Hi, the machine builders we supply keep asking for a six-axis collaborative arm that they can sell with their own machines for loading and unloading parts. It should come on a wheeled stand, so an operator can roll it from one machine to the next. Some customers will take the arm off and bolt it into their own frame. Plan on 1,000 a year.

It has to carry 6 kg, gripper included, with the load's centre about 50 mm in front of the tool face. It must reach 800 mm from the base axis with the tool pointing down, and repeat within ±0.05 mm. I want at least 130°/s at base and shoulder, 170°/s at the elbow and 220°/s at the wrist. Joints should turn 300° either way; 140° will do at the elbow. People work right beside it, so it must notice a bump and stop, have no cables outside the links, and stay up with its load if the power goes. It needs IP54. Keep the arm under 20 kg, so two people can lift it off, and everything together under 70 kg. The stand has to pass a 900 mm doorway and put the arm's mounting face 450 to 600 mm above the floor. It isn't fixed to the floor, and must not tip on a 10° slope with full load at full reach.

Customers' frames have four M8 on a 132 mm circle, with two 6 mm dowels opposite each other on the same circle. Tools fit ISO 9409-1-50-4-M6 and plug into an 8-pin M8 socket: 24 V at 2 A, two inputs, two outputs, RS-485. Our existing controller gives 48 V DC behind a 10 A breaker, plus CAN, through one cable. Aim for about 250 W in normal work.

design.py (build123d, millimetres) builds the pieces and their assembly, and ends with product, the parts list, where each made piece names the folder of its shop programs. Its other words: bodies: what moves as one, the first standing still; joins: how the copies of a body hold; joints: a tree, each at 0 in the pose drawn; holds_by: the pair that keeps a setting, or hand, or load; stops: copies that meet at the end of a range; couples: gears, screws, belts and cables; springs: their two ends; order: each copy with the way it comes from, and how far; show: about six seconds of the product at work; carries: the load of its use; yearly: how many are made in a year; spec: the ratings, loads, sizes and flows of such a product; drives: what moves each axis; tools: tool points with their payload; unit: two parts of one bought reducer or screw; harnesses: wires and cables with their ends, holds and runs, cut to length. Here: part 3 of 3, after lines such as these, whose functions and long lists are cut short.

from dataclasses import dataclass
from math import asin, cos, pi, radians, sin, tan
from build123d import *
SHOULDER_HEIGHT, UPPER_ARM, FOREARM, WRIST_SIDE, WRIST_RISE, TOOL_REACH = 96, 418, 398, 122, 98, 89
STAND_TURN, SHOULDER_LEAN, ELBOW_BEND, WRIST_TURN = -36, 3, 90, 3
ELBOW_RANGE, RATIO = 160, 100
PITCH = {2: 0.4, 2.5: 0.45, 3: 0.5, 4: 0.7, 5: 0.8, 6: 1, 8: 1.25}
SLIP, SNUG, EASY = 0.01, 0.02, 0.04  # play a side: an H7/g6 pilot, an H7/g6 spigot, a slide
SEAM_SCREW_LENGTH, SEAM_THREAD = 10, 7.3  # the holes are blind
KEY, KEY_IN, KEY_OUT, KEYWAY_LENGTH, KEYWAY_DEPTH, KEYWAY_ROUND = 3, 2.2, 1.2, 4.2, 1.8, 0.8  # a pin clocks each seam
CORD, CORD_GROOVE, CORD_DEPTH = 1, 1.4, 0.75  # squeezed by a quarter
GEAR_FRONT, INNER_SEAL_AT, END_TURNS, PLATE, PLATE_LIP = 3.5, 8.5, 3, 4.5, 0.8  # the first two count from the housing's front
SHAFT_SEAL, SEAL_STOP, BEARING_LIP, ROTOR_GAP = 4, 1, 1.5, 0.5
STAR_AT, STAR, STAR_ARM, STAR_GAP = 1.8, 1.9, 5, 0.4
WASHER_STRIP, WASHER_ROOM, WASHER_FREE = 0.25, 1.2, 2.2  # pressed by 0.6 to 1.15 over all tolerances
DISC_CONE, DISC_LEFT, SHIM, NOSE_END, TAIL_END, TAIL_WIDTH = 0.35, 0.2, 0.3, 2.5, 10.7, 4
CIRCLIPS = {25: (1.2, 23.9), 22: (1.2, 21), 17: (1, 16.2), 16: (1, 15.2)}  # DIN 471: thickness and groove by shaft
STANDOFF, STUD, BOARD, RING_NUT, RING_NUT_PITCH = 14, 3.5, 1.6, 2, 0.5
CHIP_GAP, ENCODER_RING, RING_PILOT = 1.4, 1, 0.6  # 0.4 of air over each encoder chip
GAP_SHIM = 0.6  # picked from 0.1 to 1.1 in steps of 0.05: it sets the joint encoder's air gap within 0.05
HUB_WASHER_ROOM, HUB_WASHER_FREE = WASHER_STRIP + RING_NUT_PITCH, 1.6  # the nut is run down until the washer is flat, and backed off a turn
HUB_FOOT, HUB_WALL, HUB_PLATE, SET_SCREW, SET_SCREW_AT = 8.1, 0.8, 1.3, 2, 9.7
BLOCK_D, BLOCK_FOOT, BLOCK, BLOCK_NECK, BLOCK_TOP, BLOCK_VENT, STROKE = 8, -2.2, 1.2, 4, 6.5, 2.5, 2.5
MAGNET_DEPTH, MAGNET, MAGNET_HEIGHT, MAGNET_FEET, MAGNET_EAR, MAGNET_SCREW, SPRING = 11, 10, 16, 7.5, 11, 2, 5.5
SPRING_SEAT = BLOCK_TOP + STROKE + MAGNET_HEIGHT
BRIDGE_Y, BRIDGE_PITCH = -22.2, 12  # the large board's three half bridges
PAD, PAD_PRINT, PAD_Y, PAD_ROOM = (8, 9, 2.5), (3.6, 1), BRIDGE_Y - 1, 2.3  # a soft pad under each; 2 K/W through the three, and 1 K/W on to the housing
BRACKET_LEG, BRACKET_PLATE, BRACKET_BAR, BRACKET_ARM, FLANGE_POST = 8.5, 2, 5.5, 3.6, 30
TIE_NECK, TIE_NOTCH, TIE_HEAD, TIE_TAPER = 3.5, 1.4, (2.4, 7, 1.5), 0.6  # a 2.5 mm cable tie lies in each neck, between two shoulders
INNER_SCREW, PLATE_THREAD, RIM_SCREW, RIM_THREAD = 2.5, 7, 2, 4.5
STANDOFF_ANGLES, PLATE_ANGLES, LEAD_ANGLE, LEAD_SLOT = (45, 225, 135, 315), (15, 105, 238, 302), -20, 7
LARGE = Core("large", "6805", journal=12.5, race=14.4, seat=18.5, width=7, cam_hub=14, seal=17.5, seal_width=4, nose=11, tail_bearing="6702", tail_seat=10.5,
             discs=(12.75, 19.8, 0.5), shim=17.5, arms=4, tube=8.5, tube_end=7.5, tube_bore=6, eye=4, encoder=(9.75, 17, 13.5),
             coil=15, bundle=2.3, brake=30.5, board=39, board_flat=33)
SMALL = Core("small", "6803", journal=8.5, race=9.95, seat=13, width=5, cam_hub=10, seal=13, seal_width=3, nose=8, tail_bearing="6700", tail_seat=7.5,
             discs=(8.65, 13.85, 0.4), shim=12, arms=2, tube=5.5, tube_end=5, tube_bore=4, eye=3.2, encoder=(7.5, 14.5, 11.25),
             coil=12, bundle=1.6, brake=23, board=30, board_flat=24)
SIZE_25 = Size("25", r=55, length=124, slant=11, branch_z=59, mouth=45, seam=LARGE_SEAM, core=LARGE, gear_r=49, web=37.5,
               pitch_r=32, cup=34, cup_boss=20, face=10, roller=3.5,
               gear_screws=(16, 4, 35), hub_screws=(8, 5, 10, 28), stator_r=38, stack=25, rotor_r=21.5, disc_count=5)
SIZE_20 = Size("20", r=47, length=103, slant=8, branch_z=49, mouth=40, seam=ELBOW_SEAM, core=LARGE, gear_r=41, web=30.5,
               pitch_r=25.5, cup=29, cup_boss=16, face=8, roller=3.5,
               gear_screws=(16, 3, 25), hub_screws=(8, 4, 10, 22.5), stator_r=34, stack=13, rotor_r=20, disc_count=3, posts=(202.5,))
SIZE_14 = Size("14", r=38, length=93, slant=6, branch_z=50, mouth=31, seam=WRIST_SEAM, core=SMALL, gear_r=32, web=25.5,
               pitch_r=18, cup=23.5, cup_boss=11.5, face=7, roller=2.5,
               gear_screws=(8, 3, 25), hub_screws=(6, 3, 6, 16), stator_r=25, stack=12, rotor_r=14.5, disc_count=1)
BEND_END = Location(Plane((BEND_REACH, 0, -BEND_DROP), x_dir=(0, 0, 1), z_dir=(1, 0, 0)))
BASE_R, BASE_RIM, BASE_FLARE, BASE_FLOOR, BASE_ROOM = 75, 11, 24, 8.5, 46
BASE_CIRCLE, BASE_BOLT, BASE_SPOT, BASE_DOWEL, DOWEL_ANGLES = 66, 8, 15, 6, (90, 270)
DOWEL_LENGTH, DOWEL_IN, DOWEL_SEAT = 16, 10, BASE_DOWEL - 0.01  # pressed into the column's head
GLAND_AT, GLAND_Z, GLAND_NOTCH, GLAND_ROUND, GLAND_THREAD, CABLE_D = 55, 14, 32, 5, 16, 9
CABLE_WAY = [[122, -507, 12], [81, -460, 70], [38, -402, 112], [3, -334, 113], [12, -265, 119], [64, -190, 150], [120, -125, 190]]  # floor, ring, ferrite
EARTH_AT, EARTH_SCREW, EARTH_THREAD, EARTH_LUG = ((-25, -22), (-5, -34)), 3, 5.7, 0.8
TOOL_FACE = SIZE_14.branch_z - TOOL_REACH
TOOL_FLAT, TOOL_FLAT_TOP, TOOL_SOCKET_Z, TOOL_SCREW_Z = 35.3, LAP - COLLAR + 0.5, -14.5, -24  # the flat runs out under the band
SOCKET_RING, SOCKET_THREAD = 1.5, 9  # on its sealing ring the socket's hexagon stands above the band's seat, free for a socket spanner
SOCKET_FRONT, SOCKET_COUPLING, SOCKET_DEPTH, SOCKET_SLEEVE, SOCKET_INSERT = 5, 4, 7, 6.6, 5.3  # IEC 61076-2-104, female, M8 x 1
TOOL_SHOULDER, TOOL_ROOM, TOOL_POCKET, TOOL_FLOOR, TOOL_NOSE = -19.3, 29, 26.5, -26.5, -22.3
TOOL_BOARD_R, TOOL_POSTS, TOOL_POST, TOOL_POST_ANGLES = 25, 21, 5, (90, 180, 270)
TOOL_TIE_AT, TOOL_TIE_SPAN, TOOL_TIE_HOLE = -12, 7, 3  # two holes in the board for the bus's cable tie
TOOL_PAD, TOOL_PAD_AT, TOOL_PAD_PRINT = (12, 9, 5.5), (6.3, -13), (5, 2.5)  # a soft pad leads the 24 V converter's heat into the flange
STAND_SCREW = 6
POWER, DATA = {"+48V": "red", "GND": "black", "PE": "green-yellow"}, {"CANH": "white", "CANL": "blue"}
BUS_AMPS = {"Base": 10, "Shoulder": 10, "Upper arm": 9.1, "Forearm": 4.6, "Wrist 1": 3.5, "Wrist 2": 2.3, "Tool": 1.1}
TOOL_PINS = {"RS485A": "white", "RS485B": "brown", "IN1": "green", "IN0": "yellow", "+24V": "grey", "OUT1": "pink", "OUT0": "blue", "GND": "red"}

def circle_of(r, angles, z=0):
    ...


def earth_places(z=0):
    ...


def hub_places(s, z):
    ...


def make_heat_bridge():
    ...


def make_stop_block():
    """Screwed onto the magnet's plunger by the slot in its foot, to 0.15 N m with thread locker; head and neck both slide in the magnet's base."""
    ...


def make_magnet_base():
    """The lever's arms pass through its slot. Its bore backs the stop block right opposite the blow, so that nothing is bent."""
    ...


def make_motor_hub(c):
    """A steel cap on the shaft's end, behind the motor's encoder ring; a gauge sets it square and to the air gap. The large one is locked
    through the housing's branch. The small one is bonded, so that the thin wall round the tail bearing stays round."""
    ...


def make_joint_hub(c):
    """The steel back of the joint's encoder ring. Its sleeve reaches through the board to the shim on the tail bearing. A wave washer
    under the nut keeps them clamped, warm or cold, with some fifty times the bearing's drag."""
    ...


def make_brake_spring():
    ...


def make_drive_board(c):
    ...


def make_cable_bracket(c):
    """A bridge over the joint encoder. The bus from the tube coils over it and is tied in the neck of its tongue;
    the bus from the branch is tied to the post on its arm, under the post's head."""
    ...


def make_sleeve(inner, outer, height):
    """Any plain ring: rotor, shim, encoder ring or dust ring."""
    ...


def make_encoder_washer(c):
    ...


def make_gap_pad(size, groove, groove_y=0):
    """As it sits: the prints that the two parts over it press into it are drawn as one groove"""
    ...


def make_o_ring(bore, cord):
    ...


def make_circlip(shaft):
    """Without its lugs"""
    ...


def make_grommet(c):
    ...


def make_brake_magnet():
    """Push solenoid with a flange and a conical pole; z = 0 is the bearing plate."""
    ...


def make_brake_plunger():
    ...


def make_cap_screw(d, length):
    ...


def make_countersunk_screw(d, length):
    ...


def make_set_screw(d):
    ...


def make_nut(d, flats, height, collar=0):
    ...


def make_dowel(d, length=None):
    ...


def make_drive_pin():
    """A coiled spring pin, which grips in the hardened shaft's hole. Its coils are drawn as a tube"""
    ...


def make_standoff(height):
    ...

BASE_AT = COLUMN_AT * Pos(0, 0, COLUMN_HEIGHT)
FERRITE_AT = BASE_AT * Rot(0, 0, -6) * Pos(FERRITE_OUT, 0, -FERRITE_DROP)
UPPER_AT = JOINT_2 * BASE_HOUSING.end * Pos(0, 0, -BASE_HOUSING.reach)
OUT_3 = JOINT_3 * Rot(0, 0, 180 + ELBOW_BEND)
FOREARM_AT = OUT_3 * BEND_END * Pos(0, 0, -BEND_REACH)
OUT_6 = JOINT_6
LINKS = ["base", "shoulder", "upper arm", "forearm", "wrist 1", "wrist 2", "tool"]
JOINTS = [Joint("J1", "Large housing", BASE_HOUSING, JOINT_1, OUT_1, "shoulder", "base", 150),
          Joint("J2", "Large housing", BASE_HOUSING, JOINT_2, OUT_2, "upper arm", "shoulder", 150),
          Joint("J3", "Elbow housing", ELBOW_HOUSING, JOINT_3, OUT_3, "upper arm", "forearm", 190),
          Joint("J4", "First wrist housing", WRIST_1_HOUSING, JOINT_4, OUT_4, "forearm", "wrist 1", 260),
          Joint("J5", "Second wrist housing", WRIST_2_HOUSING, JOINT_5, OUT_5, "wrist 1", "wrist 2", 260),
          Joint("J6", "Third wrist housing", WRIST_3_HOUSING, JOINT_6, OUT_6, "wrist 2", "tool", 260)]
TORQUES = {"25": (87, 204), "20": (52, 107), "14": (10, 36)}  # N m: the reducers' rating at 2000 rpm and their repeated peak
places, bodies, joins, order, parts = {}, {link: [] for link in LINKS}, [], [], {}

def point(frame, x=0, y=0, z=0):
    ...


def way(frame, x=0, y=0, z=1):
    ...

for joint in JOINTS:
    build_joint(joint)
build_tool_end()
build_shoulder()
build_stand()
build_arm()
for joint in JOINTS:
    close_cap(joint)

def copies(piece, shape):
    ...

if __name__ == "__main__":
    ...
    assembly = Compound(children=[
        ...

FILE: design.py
        *copies("Motor encoder hub small", make_motor_hub(SMALL)),  # Motor encoder hub small
        *copies("Joint encoder hub small", make_joint_hub(SMALL)),  # Joint encoder hub small
        *copies("Encoder ring small", make_sleeve(*SMALL.encoder[:2], ENCODER_RING)),  # Encoder ring small
        *copies("Drive board small", make_drive_board(SMALL)),  # Drive board small
        *copies("Encoder shim small", make_sleeve(SMALL.tube_end + SNUG, SMALL.tube_end + 1, GAP_SHIM)),  # Encoder shim small
        *copies("Encoder wave washer small", make_encoder_washer(SMALL)),  # Encoder wave washer small
        *copies("Encoder nut small", make_nut(2 * SMALL.tube_end, 2 * SMALL.tube_end + 3, RING_NUT)),  # Encoder nut small
        *copies("Grommet small", make_grommet(SMALL)),  # Grommet small
        *copies("Cable bracket small", make_cable_bracket(SMALL)),  # Cable bracket small
        *copies("Brake magnet", make_brake_magnet()),  # Brake magnet
        *copies("Brake plunger", make_brake_plunger()),  # Brake plunger
        *copies("Brake spring", make_brake_spring()),  # Brake spring
        *copies("Stop block", make_stop_block()),  # Stop block
        *copies("Magnet base", make_magnet_base()),  # Magnet base
        *copies("Heat bridge", make_heat_bridge()),  # Heat bridge
        *copies("Gap pad", make_gap_pad(PAD, PAD_PRINT, BRIDGE_Y - PAD_Y)),  # Gap pad
        *copies("Tool gap pad", make_gap_pad(TOOL_PAD, TOOL_PAD_PRINT)),  # Tool gap pad
        *copies("Standoff", make_standoff(STANDOFF)),  # Standoff
        *copies("Tool standoff", make_standoff(TOOL_POST)),  # Tool standoff
        *copies("Tie post", make_standoff(FLANGE_POST)),  # Tie post
        *copies("Circlip 25", make_circlip(25)),  # Circlip 25
        *copies("Circlip 22", make_circlip(22)),  # Circlip 22
        *copies("Circlip 17", make_circlip(17)),  # Circlip 17
        *copies("Circlip 16", make_circlip(16)),  # Circlip 16
        *copies("Hub dowel 5", make_dowel(5)),  # Hub dowel 5
        *copies("Hub dowel 4", make_dowel(4)),  # Hub dowel 4
        *copies("Hub dowel 3", make_dowel(3)),  # Hub dowel 3
        *copies("Seam key", make_dowel(KEY)),  # Seam key
        *copies("Drive pin", make_drive_pin()),  # Drive pin
        *copies("Base dowel", make_dowel(BASE_DOWEL, DOWEL_LENGTH)),  # Base dowel
        *copies("O-ring 95", make_o_ring(95, CORD)),  # O-ring 95
        *copies("O-ring 80", make_o_ring(80, CORD)),  # O-ring 80
        *copies("O-ring 70", make_o_ring(70, CORD)),  # O-ring 70
        *copies("O-ring 62", make_o_ring(62, CORD)),  # O-ring 62
        *copies("O-ring 60", make_o_ring(60, CORD)),  # O-ring 60
        *copies("O-ring 51", make_o_ring(51, CORD)),  # O-ring 51
        *copies("O-ring 39", make_o_ring(39, CORD)),  # O-ring 39
        *copies("O-ring 28", make_o_ring(28, CORD)),  # O-ring 28
        *copies("Seam screw M4", make_countersunk_screw(4, SEAM_SCREW_LENGTH)),  # Seam screw M4
        *copies("Seam screw M3", make_countersunk_screw(3, SEAM_SCREW_LENGTH)),  # Seam screw M3
        *copies("Set screw", make_set_screw(SET_SCREW)),  # Set screw
        *copies("Tool screw", make_countersunk_screw(INNER_SCREW, 10)),  # Tool screw
        *copies("Caster screw", make_cap_screw(STAND_SCREW, 30)),  # Caster screw
        *copies("Caster nut", make_nut(STAND_SCREW, 10, 5.2, 1.8)),  # Caster nut
        *copies("Stand screw", make_cap_screw(STAND_SCREW, 20)),  # Stand screw
        *copies("Base bolt", make_cap_screw(BASE_BOLT, 20)),  # Base bolt
        *copies("Earth washer", make_sleeve(1.6, 3.5, 0.5)),  # Earth washer
        *copies("Earth screw", make_cap_screw(EARTH_SCREW, 6)),  # Earth screw
        *copies("Reducer screw M4", make_cap_screw(*SIZE_25.gear_screws[1:])),  # Reducer screw M4
        *copies("Reducer screw M3", make_cap_screw(*SIZE_20.gear_screws[1:])),  # Reducer screw M3
        *copies("Hub screw M5", make_cap_screw(*SIZE_25.hub_screws[1:3])),  # Hub screw M5
        *copies("Hub screw M4", make_cap_screw(*SIZE_20.hub_screws[1:3])),  # Hub screw M4
        *copies("Hub screw M3", make_cap_screw(*SIZE_14.hub_screws[1:3])),  # Hub screw M3
        *copies("Plate screw", make_cap_screw(INNER_SCREW, 10)),  # Plate screw
        *copies("Cover screw", make_countersunk_screw(INNER_SCREW, 8)),  # Cover screw
        *copies("Bridge screw", make_cap_screw(INNER_SCREW, 12)),  # Bridge screw
        *copies("Board screw", make_cap_screw(INNER_SCREW, 5)),  # Board screw
        *copies("Bracket screw", make_cap_screw(INNER_SCREW, 16)),  # Bracket screw
        *copies("Magnet screw", make_cap_screw(MAGNET_SCREW, 14)),  # Magnet screw
        *copies("Rim screw", make_cap_screw(RIM_SCREW, 6)),  # Rim screw
    ])


# ---- What the pieces are
def made(name, material, finish, folder=None, **more):
    return {name: {"folder": folder or name.lower().replace(" ", "_"), "material": material, "finish": finish, **more}}


def unit(name, material, finish, grams, *threads, **more):
    return {"bought": name, "material": material, "finish": finish, "grams": grams, **({"threads": list(threads)} if threads else {}), **more}


def locked(screw, finish="blackened steel"):
    """Its thread comes coated with an adhesive that locks and seals it."""
    return {"bought": f"{screw} with locking patch", "finish": finish}


def thread(male, d, spot, length, pitch=None):
    return {"male": male, "d": d, "pitch": pitch or PITCH[d], "from": point(spot), "to": point(spot, z=length)}

CAST, BAR, STEEL = "aluminium A356", "aluminium 6061-T6", "mild steel S235"  # the castings are heat-treated to T6
FREE_CUTTING = "free-cutting steel 11SMnPb30"
WHITE, GREY, WHITE_RUBBER, DARK_RUBBER = "#f1f0f2 paint", "#a9a9a7 paint", "#f1f0f2 rubber", "#4c4a4c rubber"
MOTORS = {"25": ("76 x 25, 48 V, 1.5 Nm, 4.2 Nm peak, 2500 rpm", 520, 150), "20": ("68 x 13, 48 V, 0.8 Nm, 2.4 Nm peak, 3200 rpm", 240, 62),
          "14": ("50 x 12, 48 V, 0.25 Nm, 0.8 Nm peak, 4400 rpm", 115, 31)}  # name, grams of stator and rotor
DISC_FORCES, WASHER_FORCES = {"large": 110, "small": 80}, {"large": 70, "small": 50}  # N each
POLES = {"large": 1.5, "small": 1.28}  # so fine that a ring's field has died away at the other ring's chip
BEARINGS = {"large": (14, 8), "small": (5, 3)}  # grams of a rotor bearing's outer ring with the balls, and of its inner ring
REDUCERS = {"25": (485, 285, 300, 103, 145), "20": (280, 205, 185, 64, 78), "14": (165, 75, 110, 31, 38)}  # grams of each ring


def pieces_of_size(s):
    n, (motor, stator, rotor), (outer, inner, rigid, cup, cam) = s.name, MOTORS[s.name], REDUCERS[s.name]
    motor, reducer = f"frameless servo motor {motor}", f"strain wave reducer size {n}, {RATIO}:1, hollow, long cup of {s.cup} inside a sealed crossed roller bearing"
    hub = [thread(False, s.hub_screws[1], spot, s.cup_at - s.hub_face) for spot in hub_places(s, s.hub_face)]
    return {**made(f"Output flange {n}", BAR, "aluminium"), **made(f"Rotor shaft {n}", "alloy steel 42CrMo4", "steel"),
            **made(f"Bearing plate {n}", BAR, "aluminium"), **made(f"Dust ring {n}", "felt", "grey felt"),
            **made(f"Cap gasket {n}", "foam", DARK_RUBBER),  # closed-cell nitrile foam
            **made(f"Cap rim {n}", "PC-ABS", "#4c4a4c plastic"), **made(f"Cap {n}", "PC-ABS", "#f1f0f2 plastic"),
            f"Motor stator {n}": unit(motor, "steel", "copper", stator), f"Motor rotor {n}": unit(motor, "steel", "blackened steel", rotor),
            f"Crossed roller outer {n}": unit(reducer, "steel", "steel", outer), f"Crossed roller inner {n}": unit(reducer, "steel", "steel", inner, *hub),
            f"Circular spline {n}": unit(reducer, "steel", "blackened steel", rigid), f"Flexspline {n}": unit(reducer, "steel", "steel", cup),
            f"Wave generator {n}": unit(reducer, "steel", "steel", cam), f"Reducer O-ring {n}": {"bought": f"ORING {s.gear_cord:g}x1.5"}}


def pieces_of_core(c):
    n, k = c.name, c.journal / SMALL.journal
    return {**made(f"Brake lever {n}", "spring steel", "blackened steel"), **made(f"Cable bracket {n}", "PA6", "black plastic"),
            **made(f"Friction collar {n}", "phosphor bronze", "bronze"), **made(f"Drive board {n}", "FR4", "green plastic"),
            **made(f"Motor encoder hub {n}", FREE_CUTTING, "blackened steel"), **made(f"Joint encoder hub {n}", FREE_CUTTING, "blackened steel"),
            **made(f"Bearing cover {n}", BAR, "aluminium"),
            # C3 clearance: the front bearing is pressed on both rings
            **{f"Bearing {c.bearing} {ring}": unit(f"shielded ball bearing {c.bearing}-ZZ C3, {2 * c.journal:g} x {2 * c.seat:g} x {c.width}", "steel", "steel", grams)
               for ring, grams in zip(("outer", "inner"), BEARINGS[n])},
            **{f"Bearing {c.tail_bearing} {ring}": unit(f"shielded ball bearing {c.tail_bearing}-ZZ, {2 * c.tube_end:g} x {2 * c.tail_seat:g} x {TAIL_WIDTH}",
                                                        "steel", "steel", round(grams * k, 1)) for ring, grams in (("outer", 1.3), ("inner", 0.8))},
            **{f"{name} seal {n}": unit(f"radial shaft seal {2 * r:g} x {2 * seat:g} x {width}, NBR", "rubber NBR", "black rubber", round(r / 5.7, 1))
               for name, r, seat, width in (("Shaft", c.cam_hub, c.seal, SHAFT_SEAL), ("Inner", c.spout, c.inner_seal, c.seal_width))},
            f"Bearing wave washer {n}": unit(f"wave washer for bearing {c.bearing}, {WASHER_FREE} high, {WASHER_FORCES[n]} N at {WASHER_ROOM}", "spring steel", "steel",
                                             round(0.3 * k, 1), flexible=True),
            f"Disc spring {n}": unit(f"disc spring {2 * c.discs[1]} x {2 * c.discs[0]} x {c.discs[2]}, {DISC_FORCES[n]} N", "spring steel", "blackened steel",
                                     round(1.3 * k, 1), flexible=True),
            f"Clutch shim {n}": unit(f"shim washer DIN 988 {2 * c.journal:g} x {2 * c.shim:g} x {SHIM}", "steel", "steel", round(0.5 * k * k, 1)),
            f"Encoder shim {n}": unit(f"precision shim ring {2 * c.tube_end:g} x {2 * c.tube_end + 2:g} x {GAP_SHIM}", "steel", "steel", round(0.16 * k, 2)),
            f"Encoder wave washer {n}": unit(f"wave washer {2 * c.hub_washer[0]:g} x {2 * c.hub_washer[1]:g}, {HUB_WASHER_FREE} high, {WASHER_FORCES[n]} N at {HUB_WASHER_ROOM}",
                                             "spring steel", "steel", round(0.11 * k, 2), flexible=True),
            f"Encoder nut {n}": unit(f"thin panel nut M{2 * c.tube_end:g} x {RING_NUT_PITCH} with locking patch", "brass C360", "brass", round(1.2 * k, 1),
                                     thread(False, 2 * c.tube_end, Pos(), RING_NUT, RING_NUT_PITCH)),
            f"Grommet {n}": unit(f"rubber sleeve grommet for a {2 * c.tube_bore:g} mm bore", "rubber NBR", "black rubber", 0.3),
            f"Encoder ring {n}": unit(f"axial magnetic nonius encoder ring {2 * c.encoder[0]:g} x {2 * c.encoder[1]:g}, 32 and 31 pairs of {POLES[n]} mm poles",
                                      "PA6", "dark grey plastic", round(1.6 * k, 1))}


def standoff(height):
    return unit(f"hex standoff M2.5 x {height}, male-female, with locking patch", "brass C360", "brass", round(height / 9, 1), thread(True, INNER_SCREW, Pos(), -STUD),
                thread(False, INNER_SCREW, Pos(0, 0, height), -min(height - 0.5, 7)))


def gap_pad(size, grams):
    return unit("thermal gap pad {} x {} x {}, 6 W/mK, putty-soft, insulating, self-adhesive".format(*size), "silicone", "#8f9bb0 rubber", grams)


def axis_of(j):
    near, far = sorted((j.case, j.driven), key=LINKS.index)
    # The elbow's module turns as far as the others, but the controller stops it before the wrist meets the shoulder.
    span = [-ELBOW_RANGE - ELBOW_BEND, ELBOW_RANGE - ELBOW_BEND] if j.name == "J3" else [-360, 360]
    return {"name": j.name, "type": "hinge", "on": near, "moves": far, "at": point(j.at, z=j.size.roller_at), "axis": way(j.at), "range": span}


def brake_point(j, z):
    return point(j.at, -j.size.core.brake, 0, j.size.deck + z)


# Rails: 48 V from the controller's supply, 5.2 A typical, 10 A without end and more for seconds, chained from board to board with earth
#   and the CAN pair. Each drive board makes 12 V (0.6 A), 5 V and 3.3 V from it; the tool board makes 24 V (2 A) for the tool socket.
# Motors: three half bridges on the joint's own board, plug J3. Encoders: two chips on that board read the rings, without a cable.
# Brakes: a 48 V output of that board, plug J4. For 0.1 s the 24 V coil gets all of it, 590 ampere-turns: 0.8 N at the start when hot,
#   against 0.26 N of spring, weight and friction. Then it is pulsed at two fifths, and holds with 1.3 N against the spring's 0.5 N.
# Stop button: on the pendant. The drives halt the arm; then the controller's two contactors open the 48 V rail, and all brakes fall in.
#   On this loose stand the controller's reduced mode keeps base and shoulder to 40 degrees a second with a payload.
# Protection: the controller's 10 A breaker guards the AWG16 wires up to the first wrist joint, and a 6 A fuse at the inlet of each wrist
#   board the AWG20 wires beyond. The tool board has a 2 A fuse at its inlet, and a resettable one at its socket.
# Earth: a screw for each of the two wires in the base, and one standoff of each board. The cable's screen is earthed at the controller.
# Each length of the bus is finished and tested on the bench: its ferrules and its small data plug pass the output tube. Only the CAN
#   pair is twisted; the power wires lie loose beside it, so that a joint's turn tightens no lay.
EITHER_SOCKET = "both data sockets of a board carry the same nets, so a swap does no harm"
MOTOR_LEADS = {"25": (18, 8), "20": (20, 5.4), "14": (24, 2.3)}  # AWG, and amps at the motor's rated torque
TERMINALS = {"large": {"amps": 17.5, "mm2": 1.5}, "small": {"amps": 6, "mm2": 0.52}}
# Lengths between ends and holds; the tails are those of power and data
FREE = {"Base": (660, 317, 27, 19, 320, 46, 42), "Shoulder": 285, "Upper arm": 420, "Forearm": (217, 435), "Wrist 1": 210, "Wrist 2": 210, "Tool": 188,
        "Socket": 17, "25": 85, "20": 88, "14": 75, "Brake": 18}
TUBE_TAILS, BRANCH_TAILS, TOOL_TAILS = {"large": (66, 58), "small": (52, 47)}, {"large": (60, 45), "small": (43, 30)}, (20, 15)
# The way of the coil in each cap: angle, then radius and rise as shares of the core's coil radius
COIL = [(225, 1, 0.1), (270, 1.1, 0.25), (315, 1.1, 0.4), (0, 1, 0.5), (45, 0.9, 0.55), (90, 0.7, 0.5), (120, 0.35, 0.3)]


@dataclass(frozen=True)
class Side:
    """Where a length of the bus meets a board: two ends on their tails, the tie that holds them, and the way on from there."""
    power: dict
    data: dict
    tails: tuple
    tie: dict
    onward: list


def by_tube(j, **when):
    """From its tie the bus coils three quarters round the axis before it enters the tube; the coil opens and closes, and shares the joint's turn.
    The tie lies on the brake's side, so that the coil swells away from the plunger."""
    s, c, p = j.size, j.size.core, parts[j.name]
    coil = [point(j.at * Rot(0, 0, angle), r * c.coil, 0, s.bracket_top + c.bundle + rise * c.coil) for angle, r, rise in COIL]
    return Side({"board": p["board"], "ref": "J1", "out": way(j.at), **TERMINALS[c.name], **when},
                {"board": p["board"], "ref": "J5", "keyed": EITHER_SOCKET, **when}, TUBE_TAILS[c.name],
                {"tie": p["bracket"], "at": point(j.at, -c.coil, 0, s.bracket_top + c.bundle), "along": way(j.at, 0, 1, 0), **when},
                [*coil, *[point(j.at, z=z) for z in (s.tube_top, s.deck, s.web, s.recess - 2)]])


def by_branch(j, **when):
    s, p, (x, y) = j.size, parts[j.name], j.size.core.tie
    return Side({"board": p["board"], "ref": "J2", **when}, {"board": p["board"], "ref": "J6", "keyed": EITHER_SOCKET, **when}, BRANCH_TAILS[s.core.name],
                {"tie": p["bracket"], "at": point(j.at, x, y, s.bracket_top + TIE_NECK / 2), "along": way(j.at), **when},
                [point(j.at, x + 1, y, s.board_top - 4), point(j.at, s.mouth + 5, y / 2, s.ledge + 2)])


def bus_wires(name, size, fused):
    wires = [[net, f"a.{pin}", f"b.{pin}", f"{size} PTFE flex {colour}", 0.05 if net == "PE" else BUS_AMPS[name]] for pin, (net, colour) in enumerate(POWER.items(), 1)]
    wires[0][0] += ">+48V_IN" * fused
    return wires + [[net, f"a data.{pin}", f"b data.{pin}", f"0.14 mm2 PTFE flex {colour}", 0.05] for pin, (net, colour) in enumerate(DATA.items(), 1)]


def tails(end, side):
    return [[end, side.tails[0], f"t{end}"], {"via": [f"{end} data", side.tails[1], f"t{end}"], "cover": "twisted"}]


def bus(name, after, near, far, size, fused=False, runs=None, **holds):
    return {"name": f"{name} bus", "after": after, "ends": {"a": near.power, "a data": near.data, "b": far.power, "b data": far.data},
            "holds": {"ta": near.tie, **holds, "tb": far.tie},
            "runs": [*tails("a", near), *(runs or [["ta", FREE[name], *near.onward, *far.onward[::-1], "tb"]]), *tails("b", far)],
            "wires": bus_wires(name, size, fused)}


def base_harness():
    side, inward = by_tube(JOINTS[0], after="@shoulder"), way(BASE_AT, -1, 0, 0)
    floor, hanging, jacket, stripped, rising, earth_in, earth_on = FREE["Base"]
    loop = [point(BASE_AT * spot) for spot in circle_of(0.6 * BASE_ROOM, (130, 180, 230), GLAND_Z + 4)]  # half round the axis, to share the twist
    wires = [[net, f"strip.{core}", *rest] for core, (net, _, *rest) in enumerate(bus_wires("Base", "1.5 mm2", False), 1)]  # the cable's own cores
    cores = [[net, str(core), str(core), size, amps] for core, (net, _, _, size, amps) in enumerate(wires, 1)]
    wires[2:3] = [["PE", a, b, wires[2][3]] for a, b in (("strip.3", "earth in.1"), ("earth on.1", "b.3"))]
    return {"name": "Base cable", "after": "Cable ferrite-1",
            "ends": {"controller": {"by": "open", "at": [150, -560, CABLE_D / 2], "out": [-0.5, 0.87, 0]}, "b": side.power, "b data": side.data,
                     "strip": {"by": "strip", "at": point(BASE_AT, BASE_ROOM - 6, 0, GLAND_Z), "along": inward},
                     **{end: {"on": "Base-1", "by": "ring M3", "at": point(BASE_AT * spot), "out": way(BASE_AT, 1, 0, 0), "row": [0, 0, 1]}
                        for end, spot in zip(("earth in", "earth on"), earth_places())}},
            "holds": {"ferrite": {"by": "Cable ferrite-1", "at": point(FERRITE_AT), "along": way(FERRITE_AT)},
                      "gland": {"by": "Cable gland-1", "at": point(BASE_AT, GLAND_AT + 12, 0, GLAND_Z), "along": inward},
                      "fork": {"at": point(BASE_AT, 22, 0, GLAND_Z), "along": inward}, "tb": side.tie},
            "runs": [["controller", floor, *CABLE_WAY, "ferrite", hanging, point(BASE_AT, 145, 0, -90), point(BASE_AT, 120, 0, -10), "gland", jacket, "strip"],
                     ["strip", stripped, "fork", earth_in, "earth in"], ["fork", earth_on, "earth on"], ["fork", rising, *loop, *side.onward[::-1], "tb"],
                     *tails("b", side)],
            "cables": [{"kind": "3x1.5 + 2x0.14 screened PUR robot cable with PTFE cores", "d": CABLE_D, "from": "controller", "to": "strip", "cores": cores}],
            "wires": wires}


def upper_arm_bus():
    near, far = by_branch(JOINTS[1]), by_branch(JOINTS[2])
    return bus("Upper arm", "@J3", near, far, "AWG16",
               runs=[{"via": ["ta", FREE["Upper arm"], *near.onward, point(UPPER_AT, z=UPPER_ARM / 2), *far.onward[::-1], "tb"], "cover": "braid"}])


def forearm_bus():
    """Tied to a post on the elbow's output flange, so that only the stretch along the elbow's axis twists."""
    near, far, (twisting, along) = by_tube(JOINTS[2]), by_branch(JOINTS[3], after="@J4"), FREE["Forearm"]
    return bus("Forearm", "@J3", near, far, "AWG16", fused=True,
               runs=[["ta", twisting, *near.onward, "post"],
                     {"via": ["post", along, point(OUT_3 * BEND_END), point(FOREARM_AT, z=FOREARM / 2), *far.onward[::-1], "tb"], "cover": "braid"}],
               post={"tie": "Tie post-1", "at": point(places["Tie post"][0], -4.7, 0, FLANGE_POST - 3), "along": way(OUT_3)})


def tool_harnesses():
    """The bus is tied down on the tool board, so that no twist or pull reaches its plugs."""
    board, when = "Tool board-1", {"after": "Tool socket-1"}
    tie = {"tie": board, "at": point(OUT_6, TOOL_TIE_AT, 0, TOOL_FLOOR + TOOL_POST + BOARD + 1.8), "along": way(OUT_6, -1, 0, 0), **when}
    side = Side({"board": board, "ref": "J1", **when}, {"board": board, "ref": "J3", **when}, TOOL_TAILS, tie, [])
    leads = {"on": "Tool socket-1", "by": "lead", "at": point(OUT_6, TOOL_FLAT + SOCKET_RING - SOCKET_THREAD, 0, TOOL_SOCKET_Z), "out": way(OUT_6, -1, 0, 0),
             "row": way(OUT_6, 0, 1, 0), "pitch": 0.9}
    return [bus("Tool", "@tool end", by_tube(JOINTS[5]), side, "AWG20", fused=True),
            {"name": "Tool socket leads", "after": "Tool socket-1", "ends": {"a": leads, "b": {"board": board, "ref": "J2", "fitted_in_place": True}},
             "runs": [["a", FREE["Socket"], "b"]],
             "wires": [[net, f"a.{pin}", f"b.{pin}", f"AWG26 PTFE {colour}", 2 if net in ("+24V", "GND") else 0.1]
                       for pin, (net, colour) in enumerate(TOOL_PINS.items(), 1)]}]


def joint_leads(j):
    """Motor and brake magnet come with their wires."""
    s, c, p, slot = j.size, j.size.core, parts[j.name], j.at * Rot(0, 0, LEAD_ANGLE)
    gauge, amps = MOTOR_LEADS[s.name]
    motor = {"on": p["stator"], "by": "lead", "at": point(slot, s.lead_circle, 0, s.stack_at + s.stack + END_TURNS), "out": way(slot, 0.75, 0, 1),
             "row": way(slot, 0, 1, 0), "pitch": 2}
    magnet = {"on": p["magnet"], "by": "lead", "at": point(j.at, MAGNET_DEPTH / 2 - c.brake, 3, s.board_top + 4), "out": way(j.at, 0.2, 0.3, 1),
              "row": way(j.at, 0, 1, 0), "pitch": 1.3}
    return [{"name": f"{j.name} motor leads", "after": p["stator"], "ends": {"a": motor, "b": {"board": p["board"], "ref": "J3", "after": p["bracket"]}},
             "runs": [["a", FREE[s.name], point(j.at, c.board_flat + 3.5, -11, s.board_top), point(j.at, 0.6 * c.board, -0.6 * c.board, s.board_top + c.board / 2), "b"]],
             "wires": [[net, f"a.{pin}", f"b.{pin}", f"AWG{gauge} silicone {colour}", amps] for pin, net, colour in ((1, "U", "yellow"), (2, "V", "green"), (3, "W", "blue"))]},
            {"name": f"{j.name} brake leads", "after": p["bracket"], "ends": {"a": magnet, "b": {"board": p["board"], "ref": "J4"}},
             "runs": [["a", FREE["Brake"], "b"]],
             "wires": [["+48V", "a.1", "b.1", "AWG28 silicone red", 0.17], ["BRAKE", "a.2", "b.2", "AWG28 silicone black", 0.17]]}]


def harnesses():
    """In the two arm tubes the sleeved wires lie free, so that new ones can be drawn through from cap to cap."""
    j1, j2, j3, j4, j5, j6 = JOINTS
    return [base_harness(),
            bus("Shoulder", "@J1", by_branch(j1), by_tube(j2), "AWG16"), upper_arm_bus(), forearm_bus(),
            bus("Wrist 1", "@J5", by_tube(j4), by_branch(j5), "AWG20", fused=True),
            bus("Wrist 2", "@J6", by_tube(j5), by_branch(j6), "AWG20", fused=True),
            *tool_harnesses(), *[leads for j in JOINTS for leads in joint_leads(j)]]


SOLENOID = "push solenoid 24 V 2 W with conical pole, stroke 2.5; at its start 0.3 N, and 1.2 N on 48 V at a quarter duty"
CASTER = "levelling caster GD-60F, 250 kg"

product = {
    "name": "Elite EC66 six-axis collaborative robot arm on a wheeled stand",
    "yearly": 1000,
    "pieces": {
        **{name: kind for piece in ("Large housing", "Elbow housing", "First wrist housing", "Second wrist housing", "Third wrist housing",
                                    "Upper arm", "Elbow bend", "Forearm") for name, kind in made(piece, CAST, WHITE).items()},
        **made("Base", BAR, "aluminium"), **made("Tool body", BAR, "aluminium"), **made("Tool flange", BAR, "aluminium"),
        **made("Tool board", "FR4", "green plastic"),
        **made("Large band", "silicone", DARK_RUBBER), **made("Elbow band", "silicone", DARK_RUBBER), **made("Wrist band", "silicone", DARK_RUBBER),
        **made("Shoulder arm band", "silicone", WHITE_RUBBER), **made("Upper arm band", "silicone", WHITE_RUBBER),
        **made("Bend band", "silicone", WHITE_RUBBER), **made("Forearm band", "silicone", WHITE_RUBBER), **made("Seam ring", "silicone", DARK_RUBBER),
        **made("Stop block", "case-hardening steel 16MnCr5", "steel"), **made("Brake spring", "stainless steel 304", "stainless steel"),
        **made("Magnet base", "steel C45", "blackened steel"), **made("Heat bridge", "aluminium 6063-T6", "aluminium"),
        **made("Stand ring", STEEL, GREY), **made("Column tube", STEEL, GREY), **made("Column foot", STEEL, GREY), **made("Column head", STEEL, GREY),
        **pieces_of_size(SIZE_25), **pieces_of_size(SIZE_20), **pieces_of_size(SIZE_14), **pieces_of_core(LARGE), **pieces_of_core(SMALL),
        "Brake magnet": unit(SOLENOID, "steel", "zinc steel", 11),
        "Brake plunger": unit(SOLENOID, "steel", "steel", 2.5, thread(True, 2, Pos(0, 0, BLOCK_TOP), -2.4)),
        "Standoff": standoff(STANDOFF), "Tool standoff": standoff(TOOL_POST), "Tie post": standoff(FLANGE_POST),
        "Gap pad": gap_pad(PAD, 0.6), "Tool gap pad": gap_pad(TOOL_PAD, 1.9),
        "Socket sealing ring": unit(f"fibre sealing ring DIN 7603 8 x 11.5 x {SOCKET_RING}", "phenolic laminate", "black plastic", 0.1),
        "Cable gland": {"bought": "GLAND M16", "finish": "black plastic"},
        "Cable ferrite": unit("clip-on ferrite for a 9 mm cable", "PA6", "#dcdadf plastic", 110),
        "Tool socket": unit("M8 panel socket, 8 pins, 30 V 2 A, sealed, with leads", "brass C360", "chrome", 5, thread(True, 8, Pos(), -SOCKET_THREAD, 1),
                            thread(False, 8, Pos(0, 0, SOCKET_FRONT), -SOCKET_COUPLING, 1)),
        "Caster plate": unit(CASTER, "steel", "zinc steel", 230),
        "Caster body": unit(CASTER, "aluminium A380", "#d9d0b8 paint", 350), "Caster wheel": unit(CASTER, "PA6", "black plastic", 70),
        "Caster foot": unit(CASTER, "steel", "#3a1f1c plastic", 130),
        "Handle": unit("bow handle, 128 mm centres, counterbored for M6, chromed", "aluminium A380", "chrome", 66),
        "Seam screw M4": unit("countersunk screw DIN 965 M4 x 10, 8.8, socket drive, with locking patch", "steel", "blackened steel", 1.1,
                              thread(True, 4, Pos(0, 0, -2), 2 - SEAM_SCREW_LENGTH)),
        "Set screw": locked("ISO4026 M2x4"), "Seam key": {"bought": "ISO2338 3x6"}, "Base dowel": {"bought": "ISO2338 6x16"},
        "Drive pin": unit("coiled spring pin ISO 8750 2 x 4", "spring steel", "blackened steel", 0.06, flexible=True),
        "Seam screw M3": locked("ISO10642 M3x10"), "Tool screw": locked("ISO10642 M2.5x10", "stainless steel"), "Stand screw": locked("ISO4762 M6x20"),
        "Base bolt": locked("ISO4762 M8x20"), "Reducer screw M4": locked("ISO4762 M4x35"), "Reducer screw M3": locked("ISO4762 M3x25"),
        "Hub screw M5": locked("ISO4762 M5x10"), "Hub screw M4": locked("ISO4762 M4x10"), "Hub screw M3": locked("ISO4762 M3x6"),
        "Cover screw": locked("ISO10642 M2.5x8"), "Bridge screw": locked("ISO4762 M2.5x12"),
        "Plate screw": locked("ISO4762 M2.5x10"), "Board screw": locked("ISO4762 M2.5x5"), "Bracket screw": locked("ISO4762 M2.5x16"),
        "Magnet screw": locked("ISO4762 M2x14"), "Rim screw": {"bought": "ISO4762 M2x6 with nylon patch", "finish": "blackened steel"},
        "Caster screw": {"bought": "ISO4762 M6x30", "finish": "blackened steel"}, "Caster nut": {"bought": "ISO7040 M6"},
        "Earth screw": {"bought": "ISO4762 M3x6", "finish": "zinc steel"}, "Earth washer": {"bought": "DIN137 M3"},
        **{f"Hub dowel {d}": {"bought": f"ISO2338 {d}x{2 * d}"} for d in (5, 4, 3)},
        **{f"O-ring {d}": {"bought": f"ORING {d}x{CORD}"} for d in (95, 80, 70, 62, 60, 51, 39, 28)},
        **{f"Circlip {d}": unit(f"circlip DIN 471 {d} x {t}", "spring steel", "blackened steel", round(d * t / 19, 1), flexible=True) for d, (t, _) in CIRCLIPS.items()},
    },
    "bodies": bodies,
    "joins": joins,
    "joints": [
        *[axis_of(j) for j in JOINTS],
        *[{"name": f"{j.name} rotor", "type": "hinge", "on": j.case, "moves": f"{j.name} rotor", "at": point(j.at, z=j.size.stack_at), "axis": way(j.at)} for j in JOINTS],
        *[{"name": f"{j.name} clutch", "type": "hinge", "on": f"{j.name} rotor", "moves": f"{j.name} lever", "at": point(j.at, z=j.size.deck + STAR_AT + STAR / 2),
           "axis": way(j.at), "holds_by": [parts[j.name]["friction"], parts[j.name]["lever"]]} for j in JOINTS],
        # The brakes are drawn released. Without power the spring lifts the block into the lever's path; "load" is the magnet's push
        *[{"name": f"{j.name} brake", "type": "slide", "on": j.case, "moves": f"{j.name} brake", "at": brake_point(j, 0), "axis": way(j.at),
           "range": [0, STROKE], "holds_by": "load"} for j in JOINTS]],
    "stops": [{"joint": f"{name} brake", "at": at, "between": [p["block"], p[stop]]} for name, p in parts.items() for at, stop in ((0, "plate"), (STROKE, "magnet"))],
    "springs": [{"copy": parts[j.name]["spring"], "from": [j.case, brake_point(j, SPRING_SEAT)], "to": [f"{j.name} brake", brake_point(j, SPRING_SEAT + SPRING)]}
                for j in JOINTS],
    "couples": [{"follows": f"{j.name} rotor", "drive": j.name, "ratio": -RATIO if axis_of(j)["on"] == j.case else RATIO,
                 "between": [parts[j.name]["cam"], parts[j.name]["cup"]], "unit": True} for j in JOINTS],
    "drives": [{"joint": j.name, "by": [parts[j.name]["stator"], parts[j.name]["magnets"]], "rated": TORQUES[j.size.name][0], "peak": TORQUES[j.size.name][1],
                "speed": j.speed, "brake": True} for j in JOINTS],
    "tools": [{"on": "Tool flange-1", "at": point(OUT_6, z=TOOL_FACE), "payload_kg": 6}],
    "carries": [{"on": ["Tool flange-1"], "newtons": 59}],
    "order": order,
    "harnesses": harnesses(),
    "show": [{"move": {"J1": -70, "J2": 30, "J3": 5, "J4": 35, "J6": 60}, "seconds": 1.1},
             {"move": {"J2": 5, "J3": -25, "J4": -20}, "seconds": 0.8},
             {"move": {"J1": 60, "J5": 70, "J6": -300}, "seconds": 2.4},
             {"move": {"J2": 40, "J3": -20, "J4": 20, "J5": 0, "J6": -180}, "seconds": 1},
             {"move": {"J1": 0, "J2": 0, "J3": 0, "J4": 0, "J6": 0}, "seconds": 1.2}],
    "spec": {"grams": 64500,  # the arm's 17.5 kg, and an estimate of 47 kg for the stand
             "volts": 48, "watts": 250, "ip": 54, "mates": [["Tool flange-1", "PCD 50"], ["Base-1", "PCD 132"]],
             "loads": [{"joint": j.name, "newton_metres": TORQUES[j.size.name][1]} for j in JOINTS]},
}
